I've just come back from a firm that hires out survey aircraft by the week to forestry crews. They want a survey quadcopter drone that carries their own laser scanner over tree stands, about 100 a year. Many different hands will use each one, so nothing loose may get lost in the grass.

**Fixed by what they own**
- Scanner: 2.2 kg, case 116 wide, 130 high and 85 mm long, with a drum 76 mm out in front. It has four M4 threads on top, 13 by 28 mm apart, and needs 24 V and 25 W. Later payloads go up to 4 kg.
- Chargers for 44.4 V lithium packs.
- Two 88 mm disc antennas for position and heading, at least 180 mm apart under open sky. Two helical antennas and two whips serve the radio link.

**What it must do**
- Hover for 50 minutes on one charge with the scanner.
- Weigh no more than 16 kg ready to fly with the scanner.
- Give full thrust of at least 1.6 times its weight with 4 kg on board, for gusts at the forest edge.
- Measure no more than 2.05 m over the blade tips, to fit the clearings.
- Pack by hand, without tools, into a case 800 by 600 by 500 mm inside, with 50 mm of foam all round.
- Let battery and scanner be changed in the field without tools.
- Keep the scanner 50 mm off the ground, and keep the rotors' shaking out of its data.
- Work outdoors from -20 to 50 °C, and in drizzle. Expect clumsy landings.

It's a premium product: reliability counts for more than price, but tooling has to pay back at this volume.

We build it in our own small machine shop, which also prints in nylon powder. We can't laminate carbon, and there's no money for large body moulds.

## Design

**Fifty minutes sets the propellers**

I budget 12 kg for the aircraft and 2.2 kg for the scanner: 14.2 kg, 139 N, or 35 N per rotor. Hover power falls as the discs grow. With 710 mm propellers the ideal power is 35^1.5 / √(2 × 1.225 × 0.396), about 210 W per rotor. At 0.56 overall efficiency that makes 1.5 kW in all. Propellers of 610 mm would need about 1.75 kW. Propellers of 762 mm would still fit the clearing, at 1.99 m over the tips, but each arm grows by 37 mm and the packed aircraft no longer leaves its foam in the case. So I take 710 mm and put the rotors 575 mm from the centre. Neighbours are then 813 mm apart, with 103 mm between discs and 1.86 m over the tips.

Fifty minutes at 1.5 kW is 1,250 Wh. A 12-cell, 30 Ah pack holds 1,332 Wh and weighs 4.9 kg.

Each propeller sits directly on a flat outrunner, so there is no gearing to wear. Taking 0.68 for the propeller, hover needs 210 / 0.68 / 267 rad/s = 1.16 N·m, against 1.5 rated. At 75 N of thrust the torque rises to about 2.5 N·m, against a 3 N·m peak. At 100 rpm per volt that is 26 A, and the controller takes 60.

The bearings feel tilting more than thrust. The rotor has roughly 0.003 kg·m². At 3,700 rpm and a tilt of 100° a second, a two-bladed propeller peaks near 4 N·m. Over 10.75 mm between bearing centres that is 370 N each, against a static rating of about 1.5 kN for a 6901.

The blades swing on 8 mm steel sleeves so that they can lie back along the arms. At full speed a 40 g blade pulls with some 900 N. The hub holds the sleeve at one end and the hub plate at the other, and they share that pull.

**Arms and legs that fold together**

Arms that unplug would pack small, but they leave loose parts and four power connectors for strangers to mate. Arms that swing sideways reach about 350 mm fore and aft of the centre, foul each other on each side, and leave the legs standing out. I fold them downwards. The pin is 156 mm out and 25 mm under the arm's axis. A nearly upright 70 mm link ties each leg to its arm, so the leg comes in by itself.

Thrust then works for me. It turns the arm upwards, 75 N × 0.419 m = 31 N·m, and presses the root sleeve against its block. The captive M6 knob above, 54 mm from the pin, only keeps the joint shut. After 97° the pod meets its leg's rubber foot, and a spring plunger drops in to hold the arm.

For a clumsy landing I take three times the weight with the parachute and a 4 kg payload, 17.8 kg in all, on two feet: 262 N each. The foot stands 276 mm out from the leg's pivot and the link only 77 mm, so the link carries 940 N. It too pushes the arm against its stop. The 12 by 8 mm leg tube sees 262 N × 193 mm / 136 mm³, about 370 MPa, just below its clamp. That needs a drop test.

**Stiffer than the rotors are fast**

The rotors turn at 42 Hz in hover and 61.7 Hz flat out, and the arms mustn't answer. A 30 by 24 mm tube of 200 GPa, in high-modulus fibre, has 3EI/L³ = 283 N/mm over its free 368 mm. With about 0.75 kg at the tip that is 98 Hz on a rigid root. Ordinary tube of about 100 GPa would give 69 Hz even before the frame yields. With the frame's give I estimate 65 Hz. The tubes are bought, with an outer glass ply that keeps the carbon off the aluminium.

**A frame with a hole in the middle**

A pack standing on the deck would have its centre 86 mm above the arms' axes. I sink it through both plates, which brings that down to 8 mm, and it lifts straight out by its handle. The price is a hole 104 mm wide and over 200 mm long in two 2 mm plates. Four webs round it tie the plates together, 36 mm apart. With alternate rotors at full thrust and at none, the frame is twisted by 37.5 N × 0.813 m = 30 N·m. Across the 112 mm between the side webs that is 270 N of shear in each. I estimate about 50 MPa in the plates under full yaw, still to be tested.

The plates are laser-cut 6061. The blocks, sleeves, links and pods are milled from 6061, with inside corners that ordinary cutters reach. Pins, knobs and shafts are turned stainless. Only the feet get a mould, in rubber.

**The scanner on its balls**

The payload plate rests on eight silicone balls of 2.9 N/mm, so it stays trapped above the mount plate if one tears. The scanner bounces at √(23,200 / 2.2) / 2π = 16 Hz and a 4 kg payload at 12 Hz, both well below 42. A tapered dovetail tongue slides in from behind, and a fifth captive knob locks it.

**Skin, antennas and leads**

The body is sintered nylon, 1.6 mm thick in the cowls and 2 mm in the waist bands, and painted. The top is split into a nose cowl and a canopy, bonded over a lap. The disc antennas stand on masts 200 mm apart, about 120 mm above the blades. The hatch swings up between them with 4.3 mm a side. The helical antennas sit on an outrigger on the left, seen from the front.

The speed controllers go in the pods, under the motors, because the battery fills the middle. Two power wires and a command pair run unbroken to each. A rubber boot grips them in the arm block. In the tube they lie as a coil with 100 mm to spare, of which the fold takes 44.

Each motor outlet has its own 40 A fuse, soldered to the power board. The pack's fuse must pass 120 A for all four rotors, so a chafed 2 mm² wire could burn before it blew. The outlet's fuse carries the 30 A peak with 10 A to spare and blows only on a short, which has cost that rotor anyway.

**Building and servicing**

The lower plate takes blocks, tray, electronics and leads while it is open; then come the webs, upper plate and bands. Arms and legs are built on the bench and pinned on. Payload mount, battery, cowls and hatch follow, and the propellers go on last. For service, three screws let a pod's cover come down with the controller on it, both plugs still mated.

**Check against the brief**

- **Payload:** met by layout for scanner and fixings. A 24 V, 3 A regulator supplies it. At 4 kg, with the parachute, the drives need 1.16 × 17.8 / 14.2 = 1.45 N·m in hover, only 3 % under their rating of 1.5 and resting on the assumed 0.68. So 4 kg isn't shown until a motor has held that torque in 50 °C air; if it overheats, it must be a bigger one.
- **50 minutes:** missed on paper, and still to be tested. It uses 94 % of the pack and leaves no landing reserve. My piece-by-piece sum comes nearer 13 kg than 12; at 15.3 kg in all, hover takes about 1.68 kW and the time drops to 48 minutes, a miss even before the scanner draws its 25 W. It needs denser cells in the same 4.9 kg that still give each rotor its 30 A peak, and a lighter airframe if they fall short: at 16 kg with the parachute, 50 minutes at 1.79 kW and 25 W take about 1,510 Wh, before any landing reserve.
- **16 kg:** to be weighed. It is met at 14.2 kg and at 15.3, but the parachute may take all that is left; any excess must then come off the airframe.
- **Thrust:** not shown yet. The assumed 300 N is 1.9 times the weight at 16 kg, and 1.7 at 17.8, with the parachute and 4 kg on board. In 50 °C air the same speed gives only about 1.5, so the rotors must turn faster there. A thrust test on a nearly empty pack has to show that they can; if not, the motor needs more rpm per volt.
- **Span:** met, 1.86 m against 2.05.
- **Case:** met as drawn. Folded, with the blades laid back, it is about 690 by 496 by 370 mm, where the foam leaves 700 by 500 by 400, and the parachute must stay within that. It lies in the foam and mustn't stand on its arms.
- **44.4 V:** met, 12 lithium cells of 3.7 V.
- **Antennas:** met, the discs 200 mm apart for the 180 asked, with nothing above them; both helical antennas and both whips are fitted.
- **No tools, nothing loose:** met in the field, missed for packing. Knobs and plungers are captive, the hatch snaps, and straps and plugs open by hand. But the aircraft must be held off the ground while its arms fold. One person can't safely hold 15 kg and turn knobs, so it needs a stand that carries the body half a metre up, clear of the swinging arms, and folds flat into the case's spare 30 mm. That fit is still to be shown.
- **Ground clearance:** met, with 50 mm asked: 65 mm less about 2 mm, because the scanner sags and tips forward on its balls.
- **Shaking:** to be tested. The arms' 65 Hz lies only about 5 % above full throttle, so the first aircraft gets a tap test. That near, an undamped arm magnifies unbalance about tenfold, so its root must be stiffened unless the test finds more room. The frame's twist, near 31 Hz, is crossed on every spool-up.
- **Drizzle and temperature:** to be tested. Gaskets and drains deal with splashes, but the body is vented and the motors are open. Damp air reaches the power and lamp boards, so both must be varnished after soldering, with their contacts masked; that isn't in the model yet. Cold cells give less energy and current, so a way to warm the pack at -20 °C has to be worked out.
- **Clumsy landings:** to be tested, with a drop test of the legs at full weight.
- **Price:** not costed. No body piece needs a mould. Whether the feet's mould pays back over 400 feet a year is still to be worked out.

One risk I can't leave standing: four rotors can't spare one. That needs a parachute that fires by itself and stops the rotors, within the 0.7 kg left under 16 kg.

The model below still lacks the better pack with its warming, the parachute, the stand and the boards' varnish. I won't release it for building until all four are in.

design.py (build123d, millimetres) builds the pieces and their assembly, and ends with product, the parts list, where each made piece names the folder of its shop programs. Its other words: bodies: what moves as one, the first standing still; joins: how the copies of a body hold; joints: a tree, each at 0 in the pose drawn; after: joints that move first; holds_by: the pair that keeps a setting, or hand, or load; stops: copies that meet at the end of a range; loops: pins that close a linkage; cables: drawn only; order: each copy with the way it comes from, and how far; show: about six seconds of the product at work; limbs: a latch, tab or flap that bends as part of its piece; yearly: how many are made in a year; spec: the ratings, loads, sizes and flows of such a product; drives: what moves each axis; tools: tool points with their payload; balances: it walks, flies, swims or balances. Part 1 of 4:

FILE: design.py
"""Survey quadcopter, 1150 diagonal, with folding arms and legs and a laser scanner."""
import functools
from math import acos, asin, atan2, cos, degrees, hypot, radians, sin, sqrt, tan

from build123d import *


# Layout. Heights of body pieces count from the arm axes; x of arm pieces counts outward from the body's centre.
ARM_Z = 341
ROTOR_R = 575
ARM_ANGLES = (315, 45, 135, 225)
PROP_ANGLES = (78, 65, 62, 104)
SENSES = (-1, 1, -1, 1)  # 1 turns anticlockwise from above
SHEET = 2
DECK = 18  # half the room between the plates
WAIST = DECK + SHEET
M3_CLEAR, M4_CLEAR, M5_CLEAR = 3.4, 4.5, 5.5
TAP_DRILL = {3: 2.5, 4: 3.3, 5: 4.2, 6.35: 5.65}
M3_BLIND, M3_HEAD = (8.5, 10.5), 6  # depths of thread and drill; counterbore
CLINCH_HOLE, INSERT_HOLE, INSERT_L = 4.2, 4, 6
GLUE_GAP = 0.2
LEAD_IN = 0.5

# Body
BODY_A, BODY_B = 134, 248  # half width and half length
DOME_UP, DOME_DOWN = 70, 62
WALL, BAND_WALL, SEAM = 1.6, 2, 0.3
COWL_SEAM_Y, COWL_LAP = -60, 8
GASKET_W, GASKET_T, GASKET_GAP = 5, 2, 1.3  # foam against rattle and splash, squeezed as far as the cowls' bosses let it; the body is vented
WELL_X, WELL_FRONT, WELL_BACK = 55, -210, -110  # the finger wells above and below the nose
WELL_FLOOR, WELL_CEILING = 27, -36
DRAINS, DRAIN_D, DRAIN_BORE = [(s * 28, WELL_FRONT + 5) for s in (1, -1)], 7, 4  # the upper well empties into the lower
HATCH_BACK, LEDGE, LEDGE_T, HATCH_GAP = 156, 3, 2, 1.4  # the hatch squeezes its gasket to the gap
HATCH_PRESS = 0.6  # the hatch can be pressed this far past shut, so that its barb drops under the catch
HATCH_X = 52  # half the hatch's recess; the hatch swings between the mast antennas with 4.3 a side
HATCH_RIB_X, HATCH_RIB = HATCH_X - LEDGE - 1, 5
MAST_SEAL, MAST_SEAL_Z = (12.4, 19, 3), 55  # a foam washer under the canopy, stretched over the mast
PLINTH, PLINTH_TOP = (92, 90), 100
LEAD_SLOT, LEAD_SLOT_Z, LEAD_X = (20, 6), 93, 4
LATCH_W, LATCH_T, LATCH_LOW, LATCH_TOP = 64, 1.2, 55, 88
LATCH_GAP, CATCH_Z, BARB, LATCH_BITE, LATCH_ROOT, LATCH_BEND = 7, 60, 2.5, 1.5, 77, 8  # a fingertip fits behind the latch
LATCH_Y = WELL_BACK - LATCH_GAP
HATCH_AXIS, KNUCKLE_R, KNUCKLE_W, HINGE_W, HINGE_HOLE, HATCH_OPEN = (162, 80), 5.5, 11, 23.5, 5.2, 105
HINGE_X = 28  # two hinges, far enough apart to keep the hatch straight
LEAD_HOOKS = [(26, 60), (26, 110)]
VENTS, VENT_DEPTH = [(62, -150), (112, -75)], 0.6  # they look upward, so they are blind
BELLY, BELLY_LOW, BELLY_SIDE = (124, 210), -95, -62
NOSE_BOSSES = [(s * 68, -196) for s in (1, -1)]
SIDE_BOSSES = [(116, -74), (122, -24), (122, 24), (116, 74)]
COWL_SCREWS = [*NOSE_BOSSES, *[(x, -y) for x, y in NOSE_BOSSES], *SIDE_BOSSES, *[(-x, y) for x, y in SIDE_BOSSES]]
BOSS_D, COWL_SEAT = 9.6, 3
BAND_BOSS, BAND_PLAY, BAND_LEAD_IN = 8, 0.4, 0.8  # the bands slide in between the plates
LENS_D, LENS_L, LAMPS, SIGNALS = 9, 5, (7, -243), (24.5, -239)  # x and seat of the opal and of the smoked lenses
LAMP_BOARD, LAMP_BOARD_Y, LAMP_SCREW_X, BOARD_T = (64, 26), -232, 16, 1.6
WHIP_AT, WHIP_LEAN, WHIP_L = (133, -48, -4), 14, 125
SOCKET_AT, SWITCH_AT = (88, -45, -73), (-76, -45, -78)

# Centre frame
PLATE_INSET = 3
BAY_W, BAY_LOWER, BAY_UPPER, BAY_R = 104, 212, 202, 10  # the battery's opening: width, length in each plate, and the corners that the frame's twist loads
BAY_GUIDE, BAY_GUIDE_Y = (3, 24), 34  # tabs that guide the battery
STANDOFFS = [(sx * x, sy * y) for x, y in ((80, 54), (88, 152)) for sx in (1, -1) for sy in (1, -1)]
STANDOFF_D, STANDOFF_EDGE = 6, 0.3
WEB_L, WEB_T, WEB_SKIN, WEB_FLANGE, WEB_POST, WEB_X, WEB_Y = 100, 6, 1.5, 2.5, 8, 56, 126
WEB_PITCH = (WEB_L - WEB_POST) / 2
WEBS = [(WEB_X, 0, -90), (-WEB_X, 0, 90), (0, WEB_Y, 0), (0, -WEB_Y, 180)]  # screwed to both plates, they carry the shear round the battery
WEB_SCREWS = [(x, y + n * WEB_PITCH) if x else (n * WEB_PITCH, y) for x, y, _ in WEBS for n in (-1, 0, 1)]
DECK_HOLE, DECK_HOLES = 18, [(-95, 36), (-95, -36), (68, -150), (-68, -150)]  # leads come down to the flight controller through the last two
GROMMET_HOLE, GROMMET_BORE, GROMMET_OD, GROMMET_F = 16, 12, 21, 2
WIRE_HOLES = [(102, -54), (102, 54), (-102, -54)]  # the first goes through both plates
TRAY_W, TRAY_L, TRAY_LOW, TRAY_END, BEND_R = 94, 204, -63, 122, 2
TRAY_SCREWS = [(sx * 39, sy * 114) for sx in (1, -1) for sy in (1, -1)]
BELLY_SCREWS = [(sx * 20, sy * 114) for sx in (1, -1) for sy in (1, -1)]
TRAY_SLOTS, TRAY_SLOT = [(0, y) for y in (-75, -45, -15, 15, 45, 75)], (60, 18)
BATTERY, BATTERY_EDGE, PAD_T = (94, 196, 132), 6, 3
HANDLE, HAND_WELL = (18, 96, 12, 7), (56, 76, 19)  # width, length, height and thickness of the pack's handle; the room under it
STRAP, STRAP_X, STRAP_Y, STRAP_WASHER = (20, 1.5), 30, 111, (3.2, 9, 0.8)  # the straps run fore and aft; undone, their halves lie over the ends of the hatch's opening
BUCKLE, STRAP_TAIL = (26, 16, 3), 40  # on top of the pack, where the front half folds back on itself
STRAP_SCREWS = [(sx * STRAP_X, sy * STRAP_Y) for sx in (1, -1) for sy in (1, -1)]
HANGERS, HANGER_L = [(sx * 42, sy * 82) for sx in (1, -1) for sy in (1, -1)], 25
DAMPER_X, DAMPER_YS = 44, (40, 64)  # eight balls of 2.9 N/mm: the scanner bounces at 16 Hz and the rated payload at 12, and the rotors hover at 42
DAMPERS = [(sx * DAMPER_X, sy * y) for y in DAMPER_YS for sx in (1, -1) for sy in (1, -1)]
DAMPER_D, DAMPER_H, DAMPER_WALL, DAMPER_SEAT, DAMPER_HOLE, DAMPER_BORE, DAMPER_FLANGE = 20, 15, 1.5, 13, 9, 5, (12, 2)
MOUNT_Z = TRAY_LOW - HANGER_L
POWER_BOARD, POWER_BOARD_T, POWER_BOARD_Y, SPACER_L = (100, 76), 2, 169, 6
POWER_BOARD_Z = SPACER_L - DECK
POWER_BOARD_HOLES = [(s * x, y) for x, y in ((45, 33), (45, -33), (21, -33)) for s in (1, -1)]  # the last two flank the battery's socket
POWER_SCREWS = [(x, POWER_BOARD_Y + y) for x, y in POWER_BOARD_HOLES]
BATTERY_PLUG, BATTERY_PLUG_Y, BATTERY_POLES, BATTERY_PIN = (26, 12, 22), 141, 13, 6
MOTOR_PLUG, MOTOR_POLES, MOTOR_OUTLETS = (16, 8, 16), 7.2, [(s * 34, y) for s, y in ((1, 182), (1, 158), (-1, 158), (-1, 182))]  # XT60
MOTOR_PIN, MOTOR_PINS = 2.7, [(x + (1 if x > 0 else -1), y) for x, y in MOTOR_OUTLETS]
MOTOR_PLUG_END = MOTOR_OUTLETS[0][0] + 1.5 * MOTOR_PLUG[2]
FUSE, FUSE_TAG, FUSE_PITCH, FUSE_PIN = (10.3, 38), (6, 5), 30, 2.5  # diameter and length; its two solder tags
FUSES = [(x, 170) for x in (19.5, 6.5, -6.5, -19.5)]  # one for each motor outlet, between the sockets
AUX_OUTLETS, SENSE_OUTLET = [(-22, 200), (8, 200), (22, 200)], (-7, 200)
AUTOPILOT, AUTOPILOT_Y = (84, 44, 16), -168
AUTOPILOT_FLANK = {"rear motor": 13.5, "front motor": 4.5, "supply": -4.5, "sensor": -13.5}  # y of the sockets in each flank; one more, for the lamps, faces forward
AUTOPILOT_TOP = {"module": (30, 8), "belly": (30, -4)}  # the sockets on top, at each side
MODULE, MODULE_X, MODULE_HOLES = (40, 64, 14), 94, 48  # position receiver and radio
PORT_L, PORT_Z, REGULATOR_PORT = 2, 10, 8
RECEIVER_PORTS = {"signal": (-14, -1), "left mast": (-14, 1), "right mast": (-6, 1), "data": (6, 1)}  # x, and which end
RADIO_PORTS = {"signal": (14, -1), "right whip": (8, -1), "left whip": (-12, -1), "front helix": (-2, -1), "rear helix": (-2, 1)}
REGULATOR, REGULATOR_FLANGE, REGULATORS, REGULATOR_HOLES = (22, 26, 11), (40, 2), [(-77, 0), (77, 24), (77, -24)], 33
REGULATOR_SCREWS = [(x, y + s * REGULATOR_HOLES / 2) for x, y in REGULATORS for s in (1, -1)]

# Arm root and leg
BLOCK_IN, BLOCK_OUT, BLOCK_W, BLOCK_BORE, BLOCK_WINDOW = 112, 162, 40, 26, 22
BOOT_X, BOOT_L, BOOT_TAIL = 143, 7, 5  # the boot grips each of the arm's three leads in the block
LOOM, LOOM_CIRCLE = (2.5, 3.5, 3.5), 5.2  # the command pair and two 14 AWG wires, 8.7 across where they run side by side
GUIDE_SEAT, GUIDE_THROAT, GUIDE_L, GUIDE_WALL, GUIDE_BARB, GUIDE_SLIT, GUIDE_PLAY = 22, 10, 13, 1.5, 0.4, 3, 0.1  # a funnel keeps them off the stop faces
COIL_X, COIL_R, COIL_PITCH, COIL_TURNS = 240, 8.5, 44, 5  # their slack, 20.5 across
BLOCK_SCREWS = [(x, s * 16) for x in (117, 142) for s in (1, -1)]
WINDOW_X = (BLOCK_SCREWS[0][0] + BLOCK_SCREWS[-1][0]) / 2
PLATE_END = 147
FOLD, EAR_R, FOLD_ANGLE = (156, -25), 6, 97  # the fold ends where the pod meets the rubber foot
CATCH_R, CATCH_EAR, CATCH_STEP = 24, (9.5, 19), 5  # an index plunger under the fold pin holds the folded arm; its ear's two faces, and where they begin
CATCH = (FOLD[0], FOLD[1] - CATCH_R)
CATCH_HOLE = (FOLD[0] + CATCH_R * sin(radians(FOLD_ANGLE)), FOLD[1] - CATCH_R * cos(radians(FOLD_ANGLE)))
PLUNGER_D, PLUNGER_THREAD, PLUNGER_PIN, PLUNGER_TRAVEL, PLUNGER_HEX, PLUNGER_KNOB, PLUNGER_GAP = 8, 15, 4, 4, (10, 5), (18, 17), 0.5  # M8 x 1
PIN_D, PIN_PLAY, PIN_HEAD, CLIP_GROOVE, CLIP_T = 5, 0.04, (8, 1.5), 4, 0.7
KEEL_W, FORK_GAP, FORK_W = 16, 16.2, 24
LOCK_Z, LUG_W, LUG_L, LOCK_CLEAR = 29, 12, 16, 6.4
KNOB, KNOB_SLOT, KNOB_THREAD, KNOB_BITE, KNOB_NECK, KNOB_TURNS = (18, 11), (2, 2.5), 6, 7, 4.4, 8
KNOB_COLLAR, KNOB_GROOVE, KNOB_RING = (9.3, 4), (7.1, 2), (7, 1.5)  # the O-ring drags in the lug, so that the knob can't shake loose
LOCK_SEAT = (KNOB_COLLAR[0] + 0.2, KNOB_COLLAR[1] + 0.5)
KEEPER, KEEPER_AT, KEEPER_OFFSET = (2, 10), 7, 3.3  # a spring pin beside the knob's neck keeps it in the lug
WIRE_INSERT, WIRE_INSERT_DRILL, WIRE_INSERT_SUNK = (7.3, 9), 6.3, 0.5  # DIN 8140, M6
SLEEVE_D, SLEEVE_END, SLEEVE_FLOOR, WIRE_BORE, WIRE_MOUTH = 36, 207, 3, 24, 1
TUBE_D, TUBE_BORE, TUBE_L = 30, 24, 355  # wall and fibre keep the arms' lowest bending mode near 65 Hz, over the rotors' 42 in hover and 61.7 at full throttle
RIVET_D, RIVET_HOLE, RIVET_SEAT, RIVET_GRIP = 3.2, 3.3, (7, 17), 5.2  # a rivet at each end clocks the tube; seat: across, and from the axis
ROOT_RIVET_X, POD_RIVET_X = 186, -78
LINK_TOP, LINK_L, LINK_T, LINK_EYE, LINK_BRIDGE = (196, -25), 70, 6, 4.5, (8, 14)
LEG_PIVOT, LEG_SPLAY, BRACKET_T = (119, -34), 42, 3
LEG_D, LEG_BORE, LEG_TUBE_L, LEG_SLEEVE = 12, 8, 395, 16
LEG_PIN, KNUCKLE_PIN, CLAMP_PIN = (3, 16), -24, 5  # spring pins place and clock the knuckle and the clamp on the tube
KNUCKLE_TOP, KNUCKLE_SEAT, KNUCKLE_END = 7, 6, 34
CLAMP_REACH, CLAMP_UP, CLAMP_DOWN, PINCH, PINCH_SEAT, SLIT = 17, 11, 27, (10, -20), 2, 1
FOOT_L, FOOT_PAD, FOOT_FLARE = 38, (30, 22, 3), 24
FOOT_KEY = (3, 5)  # a notch in the tube clocks the sole
SPLAY = radians(LEG_SPLAY)
LEG_L = (ARM_Z + LEG_PIVOT[1]) / cos(SPLAY)
LINK_DX, LINK_DZ = LINK_TOP[0] - LEG_PIVOT[0], LINK_TOP[1] - LEG_PIVOT[1]
LINK_SLANT = asin((LINK_DX * cos(SPLAY) + LINK_DZ * sin(SPLAY) - CLAMP_REACH) / LINK_L)  # against the leg
CLAMP_AT = LINK_DX * sin(SPLAY) - LINK_DZ * cos(SPLAY) + LINK_L * cos(LINK_SLANT)

# Pod; x counts from the rotor's axis
POD_D, POD_H, POD_LOW, POD_BEVEL, POD_NECK, POD_SNOUT = 86, 35, -15, 9, (-45, 26), -113
POD_WALL, POD_FRONT_WALL, POD_ROOF, POD_EDGE, POD_CORNER = 1.5, 3, 3, 0.7, 5.5
POD_STEPS = ((POD_WALL, 7.5), (4, 10), (6.5, 12.5), (8.5, POD_H / 2 - POD_ROOF))  # inset and top of the room's steps, which follow the bevel
COVER_T, COVER_PLAY, COVER_BOSS, COVER_SCREWS = 1.5, 0.2, 8, [(37, 0), (-38, 21.5), (-38, -21.5)]
POD_FLOOR = POD_LOW + COVER_T
POD_WAY = (26, -38)  # the leads' way: diameter and end
TUBE_END = BLOCK_OUT + SLEEVE_FLOOR + TUBE_L - ROTOR_R
CAP_L, CAP_SPLIT, CAP_LUG, CAP_SEAT, POD_LUG = 28, 0.5, 23.5, 4.5, 8
CAP_SCREWS = [(POD_SNOUT + x, s * 20) for x in (7, 21) for s in (1, -1)]
CAP_NOTCH, CAP_NOTCHES = 6, [(POD_SNOUT + CAP_L / 2, s * 22) for s in (1, -1)]  # between the screws' bosses
ESC, ESC_HOLES, ESC_FEET, THERMAL_T = (56, 34, 13), 44, 0.8, 1  # the feet set the pad's squeeze
ESC_PLUG, ESC_PLUG_GRIP, ESC_PORT = (18, 9, 12), 14, (2, 14.5)
PLUG_LATCH, PLUG_LUG, PLUG_BITE = (6, 1, 10), (3.4, 0.9), 0.6  # the latch's width, thickness and root; its lug on the socket
GRIP_X, GRIP_D, GRIP_BAND, GRIP_BEND, GRIP_REACH, GRIP_HOLE, GRIP_SPACER = -33, 7, (10, 1.2), 1, 11.5, 4.4, (4, 8, 10)  # a P-clip clamps the leads behind the plug
GRIP_SCREW, GRIP_LEGS, GRIP_WASHER = (GRIP_X, GRIP_REACH), 2 * GRIP_BAND[1] + 0.2, (4.3, 9, 0.8)
PHASE_PLUG, PHASE_PLUG_GRIP, PHASE_POLES, PHASE_PORT = (20, 8, 12), 8, 6, (-14, -27.5, 6)  # MR60
PHASE_R, PHASE_ANGLES, PHASE_HOLE = 29, (79, 90, 101), 4

# Motor and propeller; heights count from the pod's top
BASE_D, BASE_FLANGE, BASE_PILOT, MOTOR_CIRCLE = (66, 74), 2.5, (28, 1.5), 36
BEARING, BEARING_RINGS, BEARING_LOW = (12, 24, 6), (15.8, 19.5), -BASE_PILOT[1]  # 6901, sealed
STATOR_D, STATOR_BORE, STACK, STACK_Z, COIL, SLOTS, POLES, AIR_GAP = 80, 46, 8, 9, 2, 36, 42, 0.3
BASE_TOP, BASE_THREAD, BASE_FLOOR, BASE_LIGHT_D = 17.5, 9, 2, 8
BELL_D, BELL_BORE, BELL_LOW, BELL_ROOF, BELL_TOP, BELL_BOSS = 88, 85, 6.5, 20, 22, (32, 26)
MAGNETS, SPOKES, SPOKE_W, SPOKE_PROUD, BELL_WINDOW = (7.5, 18.5), 6, 6, 1.2, (19, 40)
SHAFT_HEAD, SHAFT_THREAD, SHAFT_HOLLOW, END_WASHER = (15, 3), 10, (8, 18), (15.5, 2)
BEARING_GAP = (BELL_ROOF - BEARING_LOW) / 2 - BEARING[2]
BEARING_ZS = (BEARING_LOW, BEARING_LOW + BEARING[2] + BEARING_GAP)
POD_LEDGE = BASE_PILOT[1] + 0.1  # it keeps the lower bearing in the motor's base
SHAFT_END = BEARING_LOW + 0.3  # short of the lower bearing's face, so that the end washer clamps the rings
INNER_SPACER, OUTER_SPACER = (BEARING[0] + 0.1, END_WASHER[0], BEARING_GAP), (BEARING[1] - 3, BEARING[1] - 0.2, BEARING_GAP)
HUB_W, HUB_T, HUB_CIRCLE, HUB_PLATE_T, HUB_EYE, PIVOT_R, PIVOT_D, PIVOT_BORE = 24, 8, 22, 2.5, 13, 28, 8, 5.1
PIVOT_PLAY, PIVOT_SEAT = 0.03, 1.5
ROOT_R, ROOT_T, ROOT_END, ROOT_BORE, STOP_GAP = 12, 5.5, 14, 8.05, 0.1
BLADE_WASHER, BLADE_RING, BLADE_PLAY = (12, 24, 1.5), (8, 1.8), 0.1  # the washers take the flapping moment, and an O-ring in each sets the drag
HUB_BOSS = ROOT_T + 2 * BLADE_WASHER[2] + BLADE_PLAY
HUB_FACE = BELL_BOSS[1] + HUB_T
BLADE_Z = HUB_FACE + BLADE_WASHER[2] + ROOT_T / 2
BLADE = [  # station, leading edge, trailing edge, height at the pivot line, pitch angle, thickness, land at the edges
    (ROOT_END, ROOT_R, -ROOT_R, 0, 0, ROOT_T, ROOT_T),
    (28, 13, -23, -0.5, 16, 5, 2.6),
    (52, 16, -38, -1.5, 23, 4.5, 1.2),
    (75, 18, -38, -2.5, 22, 4.4, 1),
    (110, 19, -36, -3, 18, 4.2, 1),
    (160, 19, -32, -3.5, 14, 3.7, 1),
    (220, 18, -26, -4.5, 10, 3, 1),
    (290, 16, -18, -6, 7, 2.3, 1),
    (327, 11, -15, -7.5, 6, 1.6, 1),
]

# Antennas
MAST_X, MAST_D, MAST_BORE, FITTING_D, FITTING_BORE, STUB = 100, 10, 8, 14, 6, (10, 9)  # stub: M10 x 1
STUB_RELIEF, FITTING_FOOT = (0.7, 2), (18, 2)
MAST_SOCKET_L, MAST_GRIP, FERRULE_L, FERRULE_TIP, HEAD_Z = 69, 18, 24, 12, 176
SMA, SMA_PITCH = 6.35, 25.4 / 36  # each antenna screws on an SMA jack, 1/4-36 UNS
JACK_LOW, JACK_NUT, JACK_HIGH = 6, (8, 2), 9
POST_THREAD = (JACK_LOW + 2, JACK_LOW + 5)  # depths of thread and drill
HEAD_D, HEAD_RIM, HEAD_CONE = 88, 12, (38, 6)
MAST_L = HEAD_Z - FERRULE_L - WAIST - MAST_SOCKET_L + 2 * MAST_GRIP
HELIX_X, HELIX_Y, HELIX, POST_L = -150, 70, (31, 78), 21
RAIL_W, RAIL_T, RAIL_TONGUE, RAIL_TONGUE_Y, RAIL_IN = 26, 3, 16, 48, -106
RAIL_SCREWS = [(x, s * RAIL_TONGUE_Y) for x in (-112, -122) for s in (1, -1)]
PUCK, PUCK_BASE, PUCK_HOLES = (60, 60, 18), 6, 40

# Payload
NECK, NECK_LOW, NECK_ROOM, NECK_FLOOR = (50, 56), -132, (44, 36), 8
NECK_TOP = MOUNT_Z + DAMPER_H
NECK_SCREWS = [(sx * 18, sy * 24.5) for sx in (1, -1) for sy in (1, -1)]
NECK_HOLE, DATA_HOLE, DATA_GROMMET = (58, 64), (39, 20), (12, 4, 15)
DOVETAIL, DOVETAIL_ANGLE, DOVETAIL_PLAY = (30, 5), 60, 0.1
TONGUE_FRONT, TONGUE_TAPER, GROOVE_FLARE = -21, (12, 2.5), (10, 2)  # lead-ins: along, and a side
STOP_PIN, STOP_PIN_Y, STOP_PIN_SUNK = (3, 10), -24, 6  # it shuts the groove's front
SHOE_W, SHOE_FRONT, SHOE_LOCK_Z = 44, -50, 13
SHOE_SEAT = (8, 6)  # the screws' counterbore
SHOE_SCREWS = [(s * 6.5, y) for s in (1, -1) for y in (20, -8)]
CASE, CASE_FRONT, CASE_TOP, CASE_R = (116, 85, 130), -40, -143, 10
DRUM_D, DRUM_Z, DRUM_BASE, DRUM_L, WINDOW_D = 110, -221, 20, 76, 98
CASE_PANEL, CASE_PANEL_X = (22, 64, 1.5), 36
SEAT_OUT, SEAT_SCREWS = 12, [(s * 17, -161) for s in (1, -1)]
PLUG_Z, PLUG_YS = -182, (-20, 15)

LOW = (Align.CENTER, Align.CENTER, Align.MIN)
HIGH = (Align.CENTER, Align.CENTER, Align.MAX)
UP, DOWN = (0, 0, 1), (0, 0, -1)
FLIP = Rot(180, 0, 0)
ALONG_X, ALONG_Y = Rot(0, 90, 0), Rot(-90, 0, 0)


# ---------------------------------------------------------------- features that many pieces share

def corners(sketch, *places):
    return [sketch.vertices().sort_by_distance((*p, 0))[0] for p in places]


def circle_places(d, count, start=0):
    return [(d / 2 * cos(radians(start + 360 * k / count)), d / 2 * sin(radians(start + 360 * k / count))) for k in range(count)]


def round_arms(places):
    return [(x * cos(radians(a)) - y * sin(radians(a)), x * sin(radians(a)) + y * cos(radians(a))) for a in ARM_ANGLES for x, y in places]


def block(x, y, z, mode=Mode.ADD):
    with Locations((sum(x) / 2, sum(y) / 2, sum(z) / 2)):
        Box(abs(x[1] - x[0]), abs(y[1] - y[0]), abs(z[1] - z[0]), mode=mode)


def area(x, y, mode=Mode.ADD):
    with Locations((sum(x) / 2, sum(y) / 2)):
        Rectangle(abs(x[1] - x[0]), abs(y[1] - y[0]), mode=mode)


def bore(d, depth, lead_in=0):
    Cylinder(d / 2, depth, align=HIGH, mode=Mode.SUBTRACT)
    if lead_in:
        Cone(d / 2, d / 2 + lead_in, lead_in, align=HIGH, mode=Mode.SUBTRACT)


def tapped(d, depth, drilled):
    bore(d, depth)
    bore(TAP_DRILL[d], drilled)


def facing(origin, normal):
    return Plane(origin, z_dir=normal).location


def turned(profile):
    """A round piece from its half section (radius, height)."""
    with BuildPart() as piece:
        with BuildSketch(Plane.XZ):
            Polygon(*profile, align=None)
        revolve(axis=Axis.Z)
    return piece.part


def ring(inside, outside, length):
    with BuildPart() as piece:
        with BuildSketch():
            Circle(outside / 2)
            Circle(inside / 2, mode=Mode.SUBTRACT)
        extrude(amount=length)
    return piece.part


def holes(places, d):
    with Locations(*places):
        Circle(d / 2, mode=Mode.SUBTRACT)


def cross_hole(d, length):
    Cylinder(d / 2, length, rotation=(90, 0, 0), mode=Mode.SUBTRACT)


def rivet_seat():
    Cylinder(RIVET_SEAT[0] / 2, 2, align=LOW, mode=Mode.SUBTRACT)
    bore(RIVET_HOLE, RIVET_GRIP)


def lock_way():
    """The holes of a lug for its captive knob; x points down."""
    bore(*LOCK_SEAT, LEAD_IN)
    bore(LOCK_CLEAR, LUG_L)
    with Locations((KEEPER_OFFSET, 0, -KEEPER_AT)):
        cross_hole(KEEPER[0], LUG_W + 2)


def mirrored(side):
    return [*side, *[(-x, y) for x, y in reversed(side)]]


# ---------------------------------------------------------------- centre frame

def plate_outline(bay):
    a, b = BODY_A - PLATE_INSET, BODY_B - PLATE_INSET
    rim = lambda angle: (a * cos(radians(angle)), b * sin(radians(angle)))
    with BuildSketch() as outline:
        with BuildLine():
            for angles in ((-28, 0, 28), (28, 40, 52), (52, 62, 72), (72, 90, 108), (108, 118, 128), (128, 140, 152)):
                ThreePointArc(*map(rim, angles))
                ThreePointArc(*(rim(t + 180) for t in angles))
        make_face()
        with PolarLocations(PLATE_END + 30, 4, ARM_ANGLES[0]):
            RectangleRounded(60, BLOCK_W + 16, 5, mode=Mode.SUBTRACT)
        RectangleRounded(BAY_W, bay, BAY_R, mode=Mode.SUBTRACT)
        with GridLocations(BAY_W, 2 * BAY_GUIDE_Y, 2, 2):
            RectangleRounded(2 * BAY_GUIDE[0], BAY_GUIDE[1], 2.5)
        holes([*round_arms(BLOCK_SCREWS), *STANDOFFS, *WEB_SCREWS, *COWL_SCREWS], M3_CLEAR)
        with Locations((0, 224)):
            SlotOverall(60, 18, mode=Mode.SUBTRACT)
    return outline.sketch


def make_lower_plate():
    with BuildPart() as plate:
        with BuildSketch():
            add(plate_outline(BAY_LOWER))
            holes([*TRAY_SCREWS, *BELLY_SCREWS, *POWER_SCREWS], M3_CLEAR)
            holes([(sx * MODULE_X, sy * MODULE_HOLES / 2) for sx in (1, -1) for sy in (1, -1)], M3_CLEAR)
            holes(WIRE_HOLES, GROMMET_HOLE)
            with Locations((0, POWER_BOARD_Y + 3)):
                RectangleRounded(76, 60, 8, mode=Mode.SUBTRACT)
            with Locations((0, -210)):
                RectangleRounded(84, 28, 10, mode=Mode.SUBTRACT)
        extrude(amount=SHEET)
    return plate.part


def make_upper_plate():
    with BuildPart() as plate:
        with BuildSketch():
            add(plate_outline(BAY_UPPER))
            holes([(MAST_X, 0), (-MAST_X, 0)], STUB[0] + 0.3)
            holes([*RAIL_SCREWS, *REGULATOR_SCREWS, *STRAP_SCREWS], CLINCH_HOLE)
            holes(WIRE_HOLES[:1], GROMMET_HOLE)
            holes(DECK_HOLES, DECK_HOLE)
            with Locations((0, POWER_BOARD_Y + 1)):  # the board lifts out through this opening
                RectangleRounded(POWER_BOARD[0] + 12, POWER_BOARD[1] + 4, BAY_R, mode=Mode.SUBTRACT)
            with Locations((0, -181)):
                RectangleRounded(100, 78, 20, mode=Mode.SUBTRACT)
        extrude(amount=SHEET)
    return plate.part


def make_web():
    with BuildPart() as web:
        Box(WEB_L, WEB_T, 2 * DECK)
        with BuildSketch(Plane.XZ.offset(-WEB_T / 2)):
            with GridLocations(WEB_PITCH, 0, 2, 1):
                RectangleRounded(WEB_PITCH - WEB_POST, 2 * (DECK - WEB_FLANGE), 5.5)
        extrude(amount=WEB_T - WEB_SKIN, mode=Mode.SUBTRACT)
        with Locations(*[facing((n * WEB_PITCH, 0, s * DECK), (0, 0, s)) for n in (-1, 0, 1) for s in (1, -1)]):
            tapped(3, *M3_BLIND)
    return web.part


def make_standoff():
    with BuildPart() as standoff:
        Cylinder(STANDOFF_D / 2, 2 * DECK)
        chamfer(standoff.edges().filter_by(GeomType.CIRCLE), STANDOFF_EDGE)
        with Locations(facing((0, 0, DECK), (0, 0, 1)), facing((0, 0, -DECK), (0, 0, -1))):
            tapped(3, *M3_BLIND)
    return standoff.part


def make_battery_tray():
    half, floor, flange = TRAY_L / 2, TRAY_LOW + SHEET, -DECK
    with BuildPart() as tray:
        with BuildSketch(Plane.YZ) as section:
            side = [(half, TRAY_LOW), (half, flange), (TRAY_END, flange), (TRAY_END, flange + SHEET), (half - SHEET, flange + SHEET), (half - SHEET, floor)]
            Polygon(*mirrored(side), align=None)
            for s in (1, -1):
                fillet(corners(section, (s * half, TRAY_LOW), (s * (half - SHEET), flange + SHEET)), BEND_R + SHEET)
                fillet(corners(section, (s * half, flange), (s * (half - SHEET), floor)), BEND_R)
        extrude(amount=TRAY_W / 2, both=True)
        with BuildSketch(Plane.XY.offset(TRAY_LOW)):
            with Locations(*TRAY_SCREWS, *BELLY_SCREWS):
                Circle(CLINCH_HOLE / 2)
            with Locations(*HANGERS):
                Circle(M3_CLEAR / 2)
            with Locations(*TRAY_SLOTS):
                SlotOverall(*TRAY_SLOT)
        extrude(amount=-TRAY_LOW, mode=Mode.SUBTRACT)
    return tray.part


def make_battery_pad():
    with BuildPart() as pad:
        with BuildSketch():
            RectangleRounded(BATTERY[0] - 2, BATTERY[1] - 4, 3)
            with GridLocations(BATTERY[0], 2 * HANGERS[0][1], 2, 2):  # notches for the hangers' screws
                SlotCenterToCenter(BATTERY[0] - 2 * HANGERS[0][0], 8, mode=Mode.SUBTRACT)
        extrude(amount=PAD_T)
    return pad.part


def make_autopilot_pad():
    with BuildPart() as pad:
        with BuildSketch():
            RectangleRounded(AUTOPILOT[0] - 4, AUTOPILOT[1] - 4, 3)
        extrude(amount=PAD_T)
    return pad.part


# ---------------------------------------------------------------- arm root and leg

def make_arm_block():
    ear = BLOCK_OUT - 2 * EAR_R
    with BuildPart() as piece:
        with BuildSketch(Plane.XZ):
            area((BLOCK_IN, BLOCK_OUT), (-DECK, DECK))
            area((ear, BLOCK_OUT), (CATCH[1], -DECK))
            with Locations(CATCH):
                Circle(EAR_R)
            holes([FOLD], PIN_D)
            holes([CATCH], PLUNGER_D)  # both ears are tapped, since the plunger goes on the side that is clear of the cowl
            holes([(WINDOW_X, 0)], BLOCK_WINDOW)
        extrude(amount=BLOCK_W / 2, both=True)
        block((ear, BLOCK_OUT), (-FORK_GAP / 2, FORK_GAP / 2), (CATCH[1] - EAR_R, -DECK), Mode.SUBTRACT)
        for faces in ((-BLOCK_W, -CATCH_EAR[1]), (-CATCH_EAR[0], CATCH_EAR[0]), (CATCH_EAR[1], BLOCK_W)):
            block((ear, BLOCK_OUT), faces, (CATCH[1] - EAR_R, FOLD[1] - CATCH_STEP), Mode.SUBTRACT)
        with BuildSketch(Plane.YZ.offset(ear)):  # the lock's ear
            area((-LUG_W / 2, LUG_W / 2), (DECK, LOCK_Z))
            with Locations((0, LOCK_Z)):
                Circle(LUG_W / 2)
            holes([(0, LOCK_Z)], WIRE_INSERT[0])
        extrude(amount=2 * EAR_R)
        with Locations(facing((BLOCK_OUT, 0, 0), (1, 0, 0))):
            bore(BLOCK_BORE, BLOCK_OUT - BOOT_X, WIRE_MOUTH)
            bore(WIRE_BORE, BLOCK_OUT - BLOCK_IN)
        with Locations(*[facing((x, y, s * DECK), (0, 0, s)) for x, y in BLOCK_SCREWS for s in (1, -1)]):
            tapped(3, *M3_BLIND)
    return piece.part


def make_root_sleeve():
    r, keel_low = SLEEVE_D / 2, FOLD[1] - EAR_R

    def section(lug):
        with BuildSketch() as shape:
            Circle(r)
            area((-KEEL_W / 2, KEEL_W / 2), (keel_low, 0))
            fillet(corners(shape, (KEEL_W / 2, -r), (-KEEL_W / 2, -r)), 5.5)
            if lug:
                area((-LUG_W / 2, LUG_W / 2), (0, LOCK_Z))
                with Locations((0, LOCK_Z)):
                    Circle(LUG_W / 2)
                fillet(corners(shape, (LUG_W / 2, r), (-LUG_W / 2, r)), 5.5)
        return Plane.YZ.offset(BLOCK_OUT) * shape.sketch

    with BuildPart() as sleeve:
        extrude(section(False), SLEEVE_END - BLOCK_OUT, dir=(1, 0, 0))
        extrude(section(True), LUG_L, dir=(1, 0, 0))
        with BuildSketch(Plane.XZ):  # the tongue
            area((FOLD[0], BLOCK_OUT), (keel_low, FOLD[1] + EAR_R))
            with Locations(FOLD):
                Circle(EAR_R)
        extrude(amount=KEEL_W / 2, both=True)
        with BuildSketch(Plane.XZ) as relief:  # the keel ends round the link's pin
            area((LINK_TOP[0] + EAR_R, SLEEVE_END), (keel_low, -WAIST))
            area((LINK_TOP[0], SLEEVE_END), (keel_low, LINK_TOP[1]))
            holes([LINK_TOP], 2 * EAR_R)
            fillet(corners(relief, (LINK_TOP[0] + EAR_R, -WAIST)), 3.5)
            with Locations(FOLD, LINK_TOP):
                Circle(PIN_D / 2)
            with Locations(CATCH_HOLE):
                Circle((PLUNGER_PIN + 0.1) / 2)
        extrude(amount=r, both=True, mode=Mode.SUBTRACT)
        with Locations(facing((SLEEVE_END, 0, 0), (1, 0, 0))):
            bore(TUBE_D + GLUE_GAP, SLEEVE_END - BLOCK_OUT - SLEEVE_FLOOR, LEAD_IN)
        with Locations(facing((BLOCK_OUT, 0, 0), (-1, 0, 0))):
            bore(GUIDE_SEAT, SLEEVE_FLOOR, WIRE_MOUTH)
        with Locations(Pos(BLOCK_OUT + LUG_L, 0, LOCK_Z) * ALONG_X):
            lock_way()
        with Locations(facing((ROOT_RIVET_X, RIVET_SEAT[1], 0), (0, 1, 0))):
            rivet_seat()
    return sleeve.part


def make_loom_guide():  # slit, so that it clips over the leads once their plug has passed the sleeve, and snaps into its floor
    r, throat, back = GUIDE_SEAT / 2 - GUIDE_PLAY, GUIDE_THROAT / 2, SLEEVE_FLOOR + GUIDE_PLAY
    barb = GUIDE_SEAT / 2 + GUIDE_BARB
    with BuildPart() as guide:
        with BuildSketch(Plane.XZ) as section:
            Polygon((r - GUIDE_WALL, 0), (r + WIRE_MOUTH - 0.2, 0), (r + WIRE_MOUTH - 0.2, 0.2), (r, WIRE_MOUTH), (r, back), (barb, back), (barb, back + 0.4),
                    (throat + GUIDE_WALL, GUIDE_L - 3), (throat + GUIDE_WALL, GUIDE_L), (throat, GUIDE_L), (throat, GUIDE_L - 3.5), (r - GUIDE_WALL, back), align=None)
            fillet(corners(section, (throat, GUIDE_L - 3.5)), 5)
            fillet(corners(section, (r - GUIDE_WALL, 0), (throat, GUIDE_L)), 0.8)
        revolve(axis=Axis.Z)
        block((-GUIDE_SEAT, 0), (-GUIDE_SLIT / 2, GUIDE_SLIT / 2), (0, GUIDE_L), Mode.SUBTRACT)
    return guide.part


def pin_profile(grip):
    r, (head, high), groove = (PIN_D - PIN_PLAY) / 2, PIN_HEAD, -grip - 0.1
    below, end = groove - CLIP_T - 0.05, groove - 2.4
    return [(0, high), (head / 2 - 0.3, high), (head / 2, high - 0.3), (head / 2, 0), (r, 0), (r, groove), (CLIP_GROOVE / 2, groove),
            (CLIP_GROOVE / 2, below), (r, below), (r, end + LEAD_IN), (r - LEAD_IN, end), (0, end)]


def make_fold_pin():
    return turned(pin_profile(BLOCK_W))


def make_link_pin():
    return turned(pin_profile(FORK_W))


def lock_knob_profile():
    (d, high), (collar, long), (root, wide), r, neck, end = KNOB, KNOB_COLLAR, KNOB_GROOVE, KNOB_THREAD / 2, KNOB_NECK / 2, -LUG_L - KNOB_BITE
    head = [(0, high), (d / 2 - 0.8, high), (d / 2, high - 0.8), (d / 2, 0.5), (d / 2 - 0.5, 0), (collar / 2, 0)]
    groove = [(collar / 2, (wide - long) / 2), (root / 2, (wide - long) / 2), (root / 2, -(wide + long) / 2), (collar / 2, -(wide + long) / 2)]
    shank = [(collar / 2, 0.3 - long), (collar / 2 - 0.3, -long), (neck, -long), (neck, -LUG_L), (r, -LUG_L), (r, end + 0.7), (r - 0.7, end), (0, end)]
    return [*head, *groove, *shank]


def make_lock_knob():
    with BuildPart() as knob:
        add(turned(lock_knob_profile()))
        with Locations((0, 0, KNOB[1])):  # a slot for a coin
            Box(KNOB[0] + 2, *KNOB_SLOT, align=HIGH, mode=Mode.SUBTRACT)
    return knob.part


def make_link():
    with BuildPart() as link:
        with BuildSketch(Plane.XZ) as side:
            area((-LINK_T / 2, LINK_T / 2), (-LINK_L, 0))
            with Locations((0, 0), (0, -LINK_L)):
                Circle(LINK_EYE)
            fillet(corners(side, *[(s * LINK_T / 2, z) for s in (1, -1) for z in (-LINK_T / 2, LINK_T / 2 - LINK_L)]), 5.5)
            holes([(0, 0), (0, -LINK_L)], PIN_D)
        extrude(amount=FORK_W / 2, both=True)
        with BuildSketch(Plane.YZ) as forks:
            area((-FORK_GAP / 2, FORK_GAP / 2), (-LINK_BRIDGE[0] - 2, 10))
            area((-FORK_GAP / 2, FORK_GAP / 2), (-LINK_L - 10, -LINK_BRIDGE[1] - 2))
            fillet(forks.vertices(), 3.5)
        extrude(amount=LINK_EYE, both=True, mode=Mode.SUBTRACT)
    return link.part


def make_leg_bracket():
    base = -WAIST - BRACKET_T
    with BuildPart() as bracket:
        block((BLOCK_IN, PLATE_END), (-BLOCK_W / 2, BLOCK_W / 2), (base, -WAIST))
        with BuildSketch(Plane.XZ):
            area((LEG_PIVOT[0] - EAR_R, LEG_PIVOT[0] + EAR_R), (LEG_PIVOT[1], base))
            with Locations(LEG_PIVOT):
                Circle(EAR_R)
            holes([LEG_PIVOT], PIN_D)
        extrude(amount=FORK_W / 2, both=True)
        block((BLOCK_IN, PLATE_END), (-FORK_GAP / 2, FORK_GAP / 2), (LEG_PIVOT[1] - EAR_R, base), Mode.SUBTRACT)
        with Locations(*[(x, y, -WAIST) for x, y in BLOCK_SCREWS]):
            bore(M3_CLEAR, BRACKET_T)
    return bracket.part


def leg_knuckle_profile():
    r, socket = LEG_SLEEVE / 2, (LEG_D + GLUE_GAP) / 2
    return [(0, KNUCKLE_TOP), (r - 2, KNUCKLE_TOP), (r, KNUCKLE_TOP - 2), (r, LEAD_IN - KNUCKLE_END), (r - LEAD_IN, -KNUCKLE_END),
            (socket + LEAD_IN, -KNUCKLE_END), (socket, LEAD_IN - KNUCKLE_END), (socket, -KNUCKLE_SEAT), (0, -KNUCKLE_SEAT)]


def make_leg_knuckle():
    with BuildPart() as knuckle:
        add(turned(leg_knuckle_profile()))
        cross_hole(PIN_D, LEG_SLEEVE + 2)
        with Locations((0, 0, KNUCKLE_PIN)):
            cross_hole(LEG_PIN[0], LEG_SLEEVE + 2)
    return knuckle.part


def make_leg_clamp():
    r, ear = LEG_SLEEVE / 2, PINCH[0] + 4
    with BuildPart() as clamp:
        with BuildSketch(Plane.XZ) as side:
            Polygon((-r, CLAMP_UP), (-r, -CLAMP_DOWN), (ear, -CLAMP_DOWN), (ear, -12), (CLAMP_REACH + 5, -4), (CLAMP_REACH + 5, 4), (r, CLAMP_UP), align=None)
            fillet(corners(side, (CLAMP_REACH + 5, -4), (CLAMP_REACH + 5, 4), (ear, -CLAMP_DOWN)), 4)
            fillet(corners(side, (ear, -12)), 5.5)
            holes([(CLAMP_REACH, 0)], PIN_D)
            holes([PINCH], 3)
            holes([(0, CLAMP_PIN)], LEG_PIN[0])
        extrude(amount=r, both=True)
        with BuildSketch(Plane.XY.offset(CLAMP_UP)):  # a round back
            area((-r, 0), (-r, r))
            Circle(r, mode=Mode.SUBTRACT)
        extrude(amount=-CLAMP_UP - CLAMP_DOWN, mode=Mode.SUBTRACT)
        with Locations((0, 0, CLAMP_UP)):
            bore(LEG_D, CLAMP_UP + CLAMP_DOWN, LEAD_IN)
        block((0, 2 * CLAMP_REACH), (-SLIT / 2, SLIT / 2), (-CLAMP_DOWN, CLAMP_UP), Mode.SUBTRACT)
        with Locations(facing((PINCH[0], r, PINCH[1]), (0, 1, 0))):
            bore(M3_CLEAR, r)
            bore(M3_HEAD, PINCH_SEAT)
    return clamp.part


FOOT_SEAT = LEG_L - KNUCKLE_SEAT - LEG_TUBE_L


def foot_body():
    with BuildPart() as foot:
        Cylinder(LEG_SLEEVE / 2, FOOT_L, align=LOW)
        fillet(foot.edges().group_by(Axis.Z)[-1], 1)
        Cylinder(LEG_SLEEVE / 2, 10, align=HIGH)
        sole = Plane.XY.rotated((0, LEG_SPLAY, 0))
        split(bisect_by=sole.offset(1))
        with BuildSketch(sole):
            with Locations((-1, 0)):
                SlotOverall(*FOOT_PAD[:2])
        extrude(amount=FOOT_PAD[2])
        with BuildSketch(sole.offset(FOOT_PAD[2])):
            with Locations((-1.5, 0)):
                Ellipse(FOOT_PAD[0] / 2 - 1, FOOT_PAD[1] / 2 - 1)
        with BuildSketch(Plane.XY.offset(FOOT_FLARE)):
            Ellipse(LEG_SLEEVE / 2 - 0.4, LEG_SLEEVE / 2 - 0.5)
        loft()
    return foot.part


def foot_socket(top=FOOT_L):
    with BuildPart() as socket:
        with Locations((0, 0, FOOT_SEAT)):
            Cylinder((LEG_D + GLUE_GAP) / 2, top - FOOT_SEAT, align=LOW)
        half = (FOOT_KEY[0] - GLUE_GAP) / 2
        block((LEG_BORE / 2, LEG_D), (-half, half), (FOOT_SEAT, FOOT_SEAT + FOOT_KEY[1] - LEAD_IN), Mode.SUBTRACT)
    return socket.part


def make_foot():
    with BuildPart() as foot:
        add(foot_body())
        add(foot_socket(), mode=Mode.SUBTRACT)
    return foot.part


# ---------------------------------------------------------------- pod, motor and propeller

POD_TANGENT = atan2(POD_NECK[1], POD_NECK[0]) - acos(POD_D / 2 / hypot(*POD_NECK))
MOTOR_SCREWS = circle_places(MOTOR_CIRCLE, 4, 45)
HUB_SCREWS = circle_places(HUB_CIRCLE, 4, 45)
PHASE_HOLES = [(PHASE_R * cos(radians(a)), PHASE_R * sin(radians(a))) for a in PHASE_ANGLES]


def pod_plan(inset, front, bosses=False):
    """The pod's outline, drawn in by a wall at the sides and by another at the front."""
    r, x, c, s = POD_D / 2 - inset, POD_NECK[0] + front, cos(POD_TANGENT), sin(POD_TANGENT)
    half = (r - x * c) / s
    with BuildSketch() as plan:
        with BuildLine():
            Polyline((r * c, r * s), (x, half), (x, -half), (r * c, -r * s))
            ThreePointArc((r * c, -r * s), (r, 0), (r * c, r * s))
        make_face()
        if bosses:
            for bx, by in COVER_SCREWS:
                with Locations(Location((bx, by), degrees(atan2(by, bx)))):
                    with Locations((POD_D / 4, 0)):
                        SlotCenterToCenter(POD_D / 2, COVER_BOSS, mode=Mode.SUBTRACT)
        offset(amount=-POD_CORNER)
        offset(amount=POD_CORNER)
    return plan.sketch

def make_pod():
    r, h, (neck, half) = POD_D / 2, POD_H / 2, POD_NECK
    tx, ty, cap_end = r * cos(POD_TANGENT), r * sin(POD_TANGENT), POD_SNOUT + CAP_L
    with BuildPart() as snout:
        with BuildSketch(Plane.YZ.offset(POD_SNOUT)) as section:
            Circle(h)
            area((-CAP_LUG, CAP_LUG), (-CAP_SPLIT - POD_LUG, -CAP_SPLIT))
            fillet(corners(section, *[(s * (h - 2), -CAP_SPLIT - POD_LUG) for s in (1, -1)]), 6.5)
            with BuildSketch(mode=Mode.PRIVATE) as flank:
                Circle(h)
                area((-POD_D / 2, POD_D / 2), (-CAP_SPLIT - 1, -CAP_SPLIT))
                fillet(corners(flank, (h, 0), (-h, 0)), 6.5)
                area((-CAP_LUG, CAP_LUG), (-CAP_SPLIT, h), Mode.INTERSECT)
            add(flank.sketch)
        extrude(amount=neck - POD_SNOUT)
        with BuildSketch() as plan:
            side = [(POD_SNOUT, CAP_LUG), (cap_end, CAP_LUG), (cap_end + 8, h - 0.2), (neck, h - 0.2), (neck, r), (0, r)]
            Polygon(*[(x, -y) for x, y in side], *reversed(side), align=None)
            fillet(corners(plan, *[(x, s * h) for x in (cap_end + 8, neck) for s in (1, -1)]), 5.5)
        extrude(amount=h + 1, both=True, mode=Mode.INTERSECT)
        block((POD_SNOUT, cap_end), (-r, r), (-CAP_SPLIT, h + 1), Mode.SUBTRACT)
    with BuildPart() as pod:
        with BuildSketch(Plane.XY.offset(POD_LOW)):
            with BuildLine():
                Polyline((tx, ty), (neck, half), (neck, -half), (tx, -ty))
                ThreePointArc((tx, -ty), (r, 0), (tx, ty))
            make_face()
        extrude(amount=h - POD_LOW)
        chamfer(pod.edges().group_by(Axis.Z)[-1].sort_by(Axis.X)[1:], POD_BEVEL)
        chamfer(pod.edges().group_by(Axis.Z)[0].sort_by(Axis.X)[1:], POD_EDGE)
        with BuildSketch() as shoulders:
            Polygon((tx, ty), (neck, half), (neck, -half), (tx, -ty), align=None)
            fillet(shoulders.vertices().group_by(Axis.X)[0], 5)
            area((neck + 6, POD_D), (-POD_D, POD_D))
        extrude(amount=POD_H, both=True, mode=Mode.INTERSECT)
        add(snout.part)
        extrude(Pos(0, 0, POD_LOW) * pod_plan(POD_WALL, POD_WALL), COVER_T, UP, mode=Mode.SUBTRACT)
        for inset, top in POD_STEPS:
            extrude(Pos(0, 0, POD_LOW) * pod_plan(inset, POD_FRONT_WALL, True), top - POD_LOW, UP, mode=Mode.SUBTRACT)
        with Locations(*[facing((x, y, POD_FLOOR), DOWN) for x, y in COVER_SCREWS]):
            tapped(3, *M3_BLIND)
        with Locations((0, 0, h)):
            bore(BASE_PILOT[0], POD_LEDGE, LEAD_IN)
            bore(OUTER_SPACER[0], POD_ROOF)
            with Locations(*MOTOR_SCREWS):
                bore(M4_CLEAR, POD_ROOF)
            with Locations(*PHASE_HOLES):
                bore(PHASE_HOLE, POD_ROOF)
        with Locations(facing((POD_SNOUT, 0, 0), (-1, 0, 0))):
            bore(TUBE_D, TUBE_END - POD_SNOUT, LEAD_IN)
            bore(POD_WAY[0], POD_WAY[1] - POD_SNOUT)
        with Locations(*[(x, y, 0) for x, y in CAP_SCREWS]):
            bore(3, h)
        with Locations((POD_RIVET_X, 0, RIVET_SEAT[1])):
            rivet_seat()
        with Locations(*CAP_NOTCHES):
            Cylinder(CAP_NOTCH / 2, POD_H, mode=Mode.SUBTRACT)
    return pod.part


def make_pod_cap():
    h, top = POD_H / 2, CAP_SEAT + 0.5
    with BuildPart() as cap:
        with BuildSketch(Plane.YZ.offset(POD_SNOUT)) as section:
            Circle(h)
            area((-CAP_LUG - 4, CAP_LUG + 4), (-h, top))
            fillet(corners(section, (h, top), (-h, top)), 4.5)
            area((-CAP_LUG, CAP_LUG), (CAP_SPLIT, POD_H), Mode.INTERSECT)
            Circle(TUBE_D / 2, mode=Mode.SUBTRACT)
        extrude(amount=CAP_L - 0.2)
        with Locations(*[(x, y, h) for x, y in CAP_SCREWS]):
            bore(M3_CLEAR, h)
            bore(M3_HEAD, h - CAP_SEAT)
        with Locations(*CAP_NOTCHES):
            Cylinder(CAP_NOTCH / 2, POD_H, mode=Mode.SUBTRACT)
    return cap.part


def make_pod_cover():
    with BuildPart() as cover:
        with BuildSketch():
            add(pod_plan(POD_WALL + COVER_PLAY, POD_WALL + COVER_PLAY))
            holes([GRIP_SCREW], M4_CLEAR)
            holes([*COVER_SCREWS, (ESC_HOLES / 2, 0), (-ESC_HOLES / 2, 0)], M3_CLEAR)
            with GridLocations(0, 48, 1, 2):
                SlotOverall(22, 3, mode=Mode.SUBTRACT)
            with GridLocations(0, 60, 1, 2):
                SlotOverall(16, 3, mode=Mode.SUBTRACT)
        extrude(amount=COVER_T)
    return cover.part


def make_thermal_pad():
    with BuildPart() as pad:
        with BuildSketch():
            RectangleRounded(ESC[0], ESC[1] - 4, 3)
            holes([(ESC_HOLES / 2, 0), (-ESC_HOLES / 2, 0)], 7.4)
        extrude(amount=THERMAL_T)
    return pad.part


def motor_base_profile():  # the bearings' seat is M7
    seat, pilot, lip, top = BEARING[1] / 2 - 0.005, BASE_PILOT[0] / 2 - 0.025, BEARING_ZS[1] + BEARING[2], STATOR_BORE / 2 - 0.025
    return [(seat, lip), (seat, LEAD_IN - BASE_PILOT[1]), (seat + LEAD_IN, -BASE_PILOT[1]), (pilot - LEAD_IN, -BASE_PILOT[1]), (pilot, LEAD_IN - BASE_PILOT[1]), (pilot, 0),
            (BASE_D[0] / 2, 0), (BASE_D[1] / 2, BASE_FLANGE - 0.5), (BASE_D[1] / 2, BASE_FLANGE), (top + 2, BASE_FLANGE), (top + 2, STACK_Z), (top, STACK_Z),
            (top, BASE_TOP - LEAD_IN), (top - LEAD_IN, BASE_TOP), (OUTER_SPACER[0] / 2, BASE_TOP), (OUTER_SPACER[0] / 2, lip)]


BASE_LIGHT_HOLES = [p for start in (-15, 15) for p in circle_places(MOTOR_CIRCLE - 1, 4, start)]


def make_motor_base():
    with BuildPart() as base:
        add(turned(motor_base_profile()))
        with Locations(*[facing((x, y, 0), (0, 0, -1)) for x, y in MOTOR_SCREWS]):
            tapped(4, BASE_THREAD, BASE_TOP)
        with Locations(*[(x, y, BASE_TOP) for x, y in PHASE_HOLES]):
            bore(PHASE_HOLE, BASE_TOP)
        with Locations(*[(x, y, BASE_TOP) for x, y in BASE_LIGHT_HOLES]):
            bore(BASE_LIGHT_D, BASE_TOP - BASE_FLOOR)
    return base.part


def bell_profile():
    r, skirt, shaft, (boss, top) = BELL_D / 2, BELL_BORE / 2, BEARING[0] / 2 - 0.015, BELL_BOSS
    return [(shaft, BELL_ROOF), (skirt - 1.5, BELL_ROOF), (skirt - 1.5, MAGNETS[1]), (skirt, MAGNETS[1]), (skirt, BELL_LOW + LEAD_IN), (skirt + LEAD_IN, BELL_LOW), (r, BELL_LOW),
            (r, BELL_TOP - 1), (r - 1, BELL_TOP), (boss / 2 + 1, BELL_TOP), (boss / 2, BELL_TOP + 1), (boss / 2, top), (shaft + LEAD_IN, top), (shaft, top - LEAD_IN)]


def make_bell():
    with BuildPart() as bell:
        add(turned(bell_profile()))
        for floor, out in ((BELL_ROOF, BELL_WINDOW[1]), (BELL_TOP - SPOKE_PROUD, BELL_D / 2 + 6)):  # the windows, and the rim between the spokes
            with BuildSketch(Plane.XY.offset(floor)) as windows:
                Circle(out)
                Circle(BELL_WINDOW[0], mode=Mode.SUBTRACT)
                with PolarLocations(BELL_D / 2, SPOKES):
                    Rectangle(BELL_D, SPOKE_W, mode=Mode.SUBTRACT)
                fillet(windows.vertices(), 3.5)
            extrude(amount=BELL_TOP - floor, mode=Mode.SUBTRACT)
        with Locations(*[(x, y, BELL_BOSS[1]) for x, y in HUB_SCREWS]):
            bore(3, BELL_BOSS[1] - BELL_ROOF)
    return bell.part


def shaft_profile():
    r, head, seat, top = BEARING[0] / 2, SHAFT_HEAD[0] / 2 - 0.025, BELL_BOSS[1], BELL_BOSS[1] + SHAFT_HEAD[1]
    return [(0, SHAFT_END), (r - LEAD_IN, SHAFT_END), (r, SHAFT_END + LEAD_IN), (r, seat), (head, seat), (head, top - LEAD_IN), (head - LEAD_IN, top), (0, top)]


def make_shaft():
    with BuildPart() as shaft:
        add(turned(shaft_profile()))
        with Locations(facing((0, 0, SHAFT_END), (0, 0, -1))):
            tapped(5, SHAFT_THREAD, BELL_BOSS[1] + SHAFT_HEAD[1] - SHAFT_END)
        with Locations((0, 0, BELL_BOSS[1] + SHAFT_HEAD[1])):
            bore(*SHAFT_HOLLOW)
    return shaft.part


def make_inner_spacer():
    return ring(*INNER_SPACER)


def make_outer_spacer():
    return ring(*OUTER_SPACER)


def make_end_washer():
    return ring(M5_CLEAR, *END_WASHER)


def make_hub():
    with BuildPart() as hub:
        with BuildSketch():
            SlotCenterToCenter(2 * PIVOT_R, HUB_W)
            holes([(PIVOT_R, 0), (-PIVOT_R, 0)], 5)
        extrude(amount=HUB_T)
        with Locations((0, 0, HUB_T)):
            Box(2 * (PIVOT_R - ROOT_R - STOP_GAP), HUB_W, HUB_BOSS, align=LOW)  # the blades' stop
        with Locations((PIVOT_R, 0, HUB_T), (-PIVOT_R, 0, HUB_T)):  # the sleeves' seats, H7
            bore(PIVOT_D, PIVOT_SEAT, 0.3)
        with Locations(facing((0, 0, 0), (0, 0, -1))):
            bore(SHAFT_HEAD[0], HUB_T + HUB_BOSS, LEAD_IN)
            with Locations(*HUB_SCREWS):
                bore(M3_CLEAR, HUB_T + HUB_BOSS)
    return hub.part


def make_hub_plate():
    with BuildPart() as plate:
        with BuildSketch():
            SlotCenterToCenter(2 * PIVOT_R, HUB_W)
            holes([(0, 0)], HUB_EYE)
            holes(HUB_SCREWS, M3_CLEAR)
            holes([(PIVOT_R, 0), (-PIVOT_R, 0)], PIVOT_BORE + 0.1)
        extrude(amount=HUB_PLATE_T)
    return plate.part


def make_pivot_sleeve():  # seated in the hub and clamped under the hub plate, which share the blade's pull
    return ring(PIVOT_BORE, PIVOT_D - PIVOT_PLAY, HUB_BOSS + PIVOT_SEAT)


def blade_stations(count=28):
    """The rows of BLADE at steps that grow evenly toward the tip, on a curve that doesn't overshoot them."""
    rates = [[(v - u) / (b[0] - a[0]) for u, v in zip(a, b)] for a, b in zip(BLADE, BLADE[1:])]
    slopes = [rates[0], *([2 * p * q / (p + q) if p * q > 0 else 0 for p, q in zip(a, b)] for a, b in zip(rates, rates[1:])), rates[-1]]
    for i in range(count):
        f = i / (count - 1)
        x = ROOT_END + (BLADE[-1][0] - ROOT_END) * (0.35 * f + 0.65 * f * f)
        k = max(j for j in range(len(rates)) if BLADE[j][0] <= x)
        h = BLADE[k + 1][0] - BLADE[k][0]
        t = (x - BLADE[k][0]) / h
        yield [(1 + 2 * t) * (1 - t) ** 2 * a + t * (1 - t) ** 2 * h * p + t * t * (3 - 2 * t) * b + t * t * (t - 1) * h * q
               for a, b, p, q in zip(BLADE[k], BLADE[k + 1], slopes[k], slopes[k + 1])]


AEROFOIL = [(0, 0), (0.04, 0.42), (0.13, 0.8), (0.3, 1), (0.5, 0.9), (0.75, 0.53), (1, 0)]  # share of the chord, share of the crown


def blade(sense):
    sections = []
    for x, lead, trail, height, pitch, thick, land in blade_stations():
        at = lambda share, rise: Vector(x, sense * (y := lead + (trail - lead) * share), height + y * tan(radians(pitch)) + rise)
        back = Edge.make_spline([at(share, land / 2 + crown * (thick - land)) for share, crown in AEROFOIL], parameters=[share for share, _ in AEROFOIL])
        face = [at(1, land / 2), at(1, -land / 2), at(0, -land / 2), at(0, land / 2)]
        sections.append(Wire([back, *(Edge.make_line(a, b) for a, b in zip(face, face[1:]))]))
    with BuildPart() as piece:
        with BuildSketch():
            Circle(ROOT_R)
            area((0, ROOT_END), (-ROOT_R, ROOT_R))
            Circle(ROOT_BORE / 2, mode=Mode.SUBTRACT)
        extrude(amount=ROOT_T / 2, both=True)
        add(Solid.make_loft(sections))
    return piece.part


def make_blade_ccw():
    return blade(1)


def make_blade_cw():
    return blade(-1)
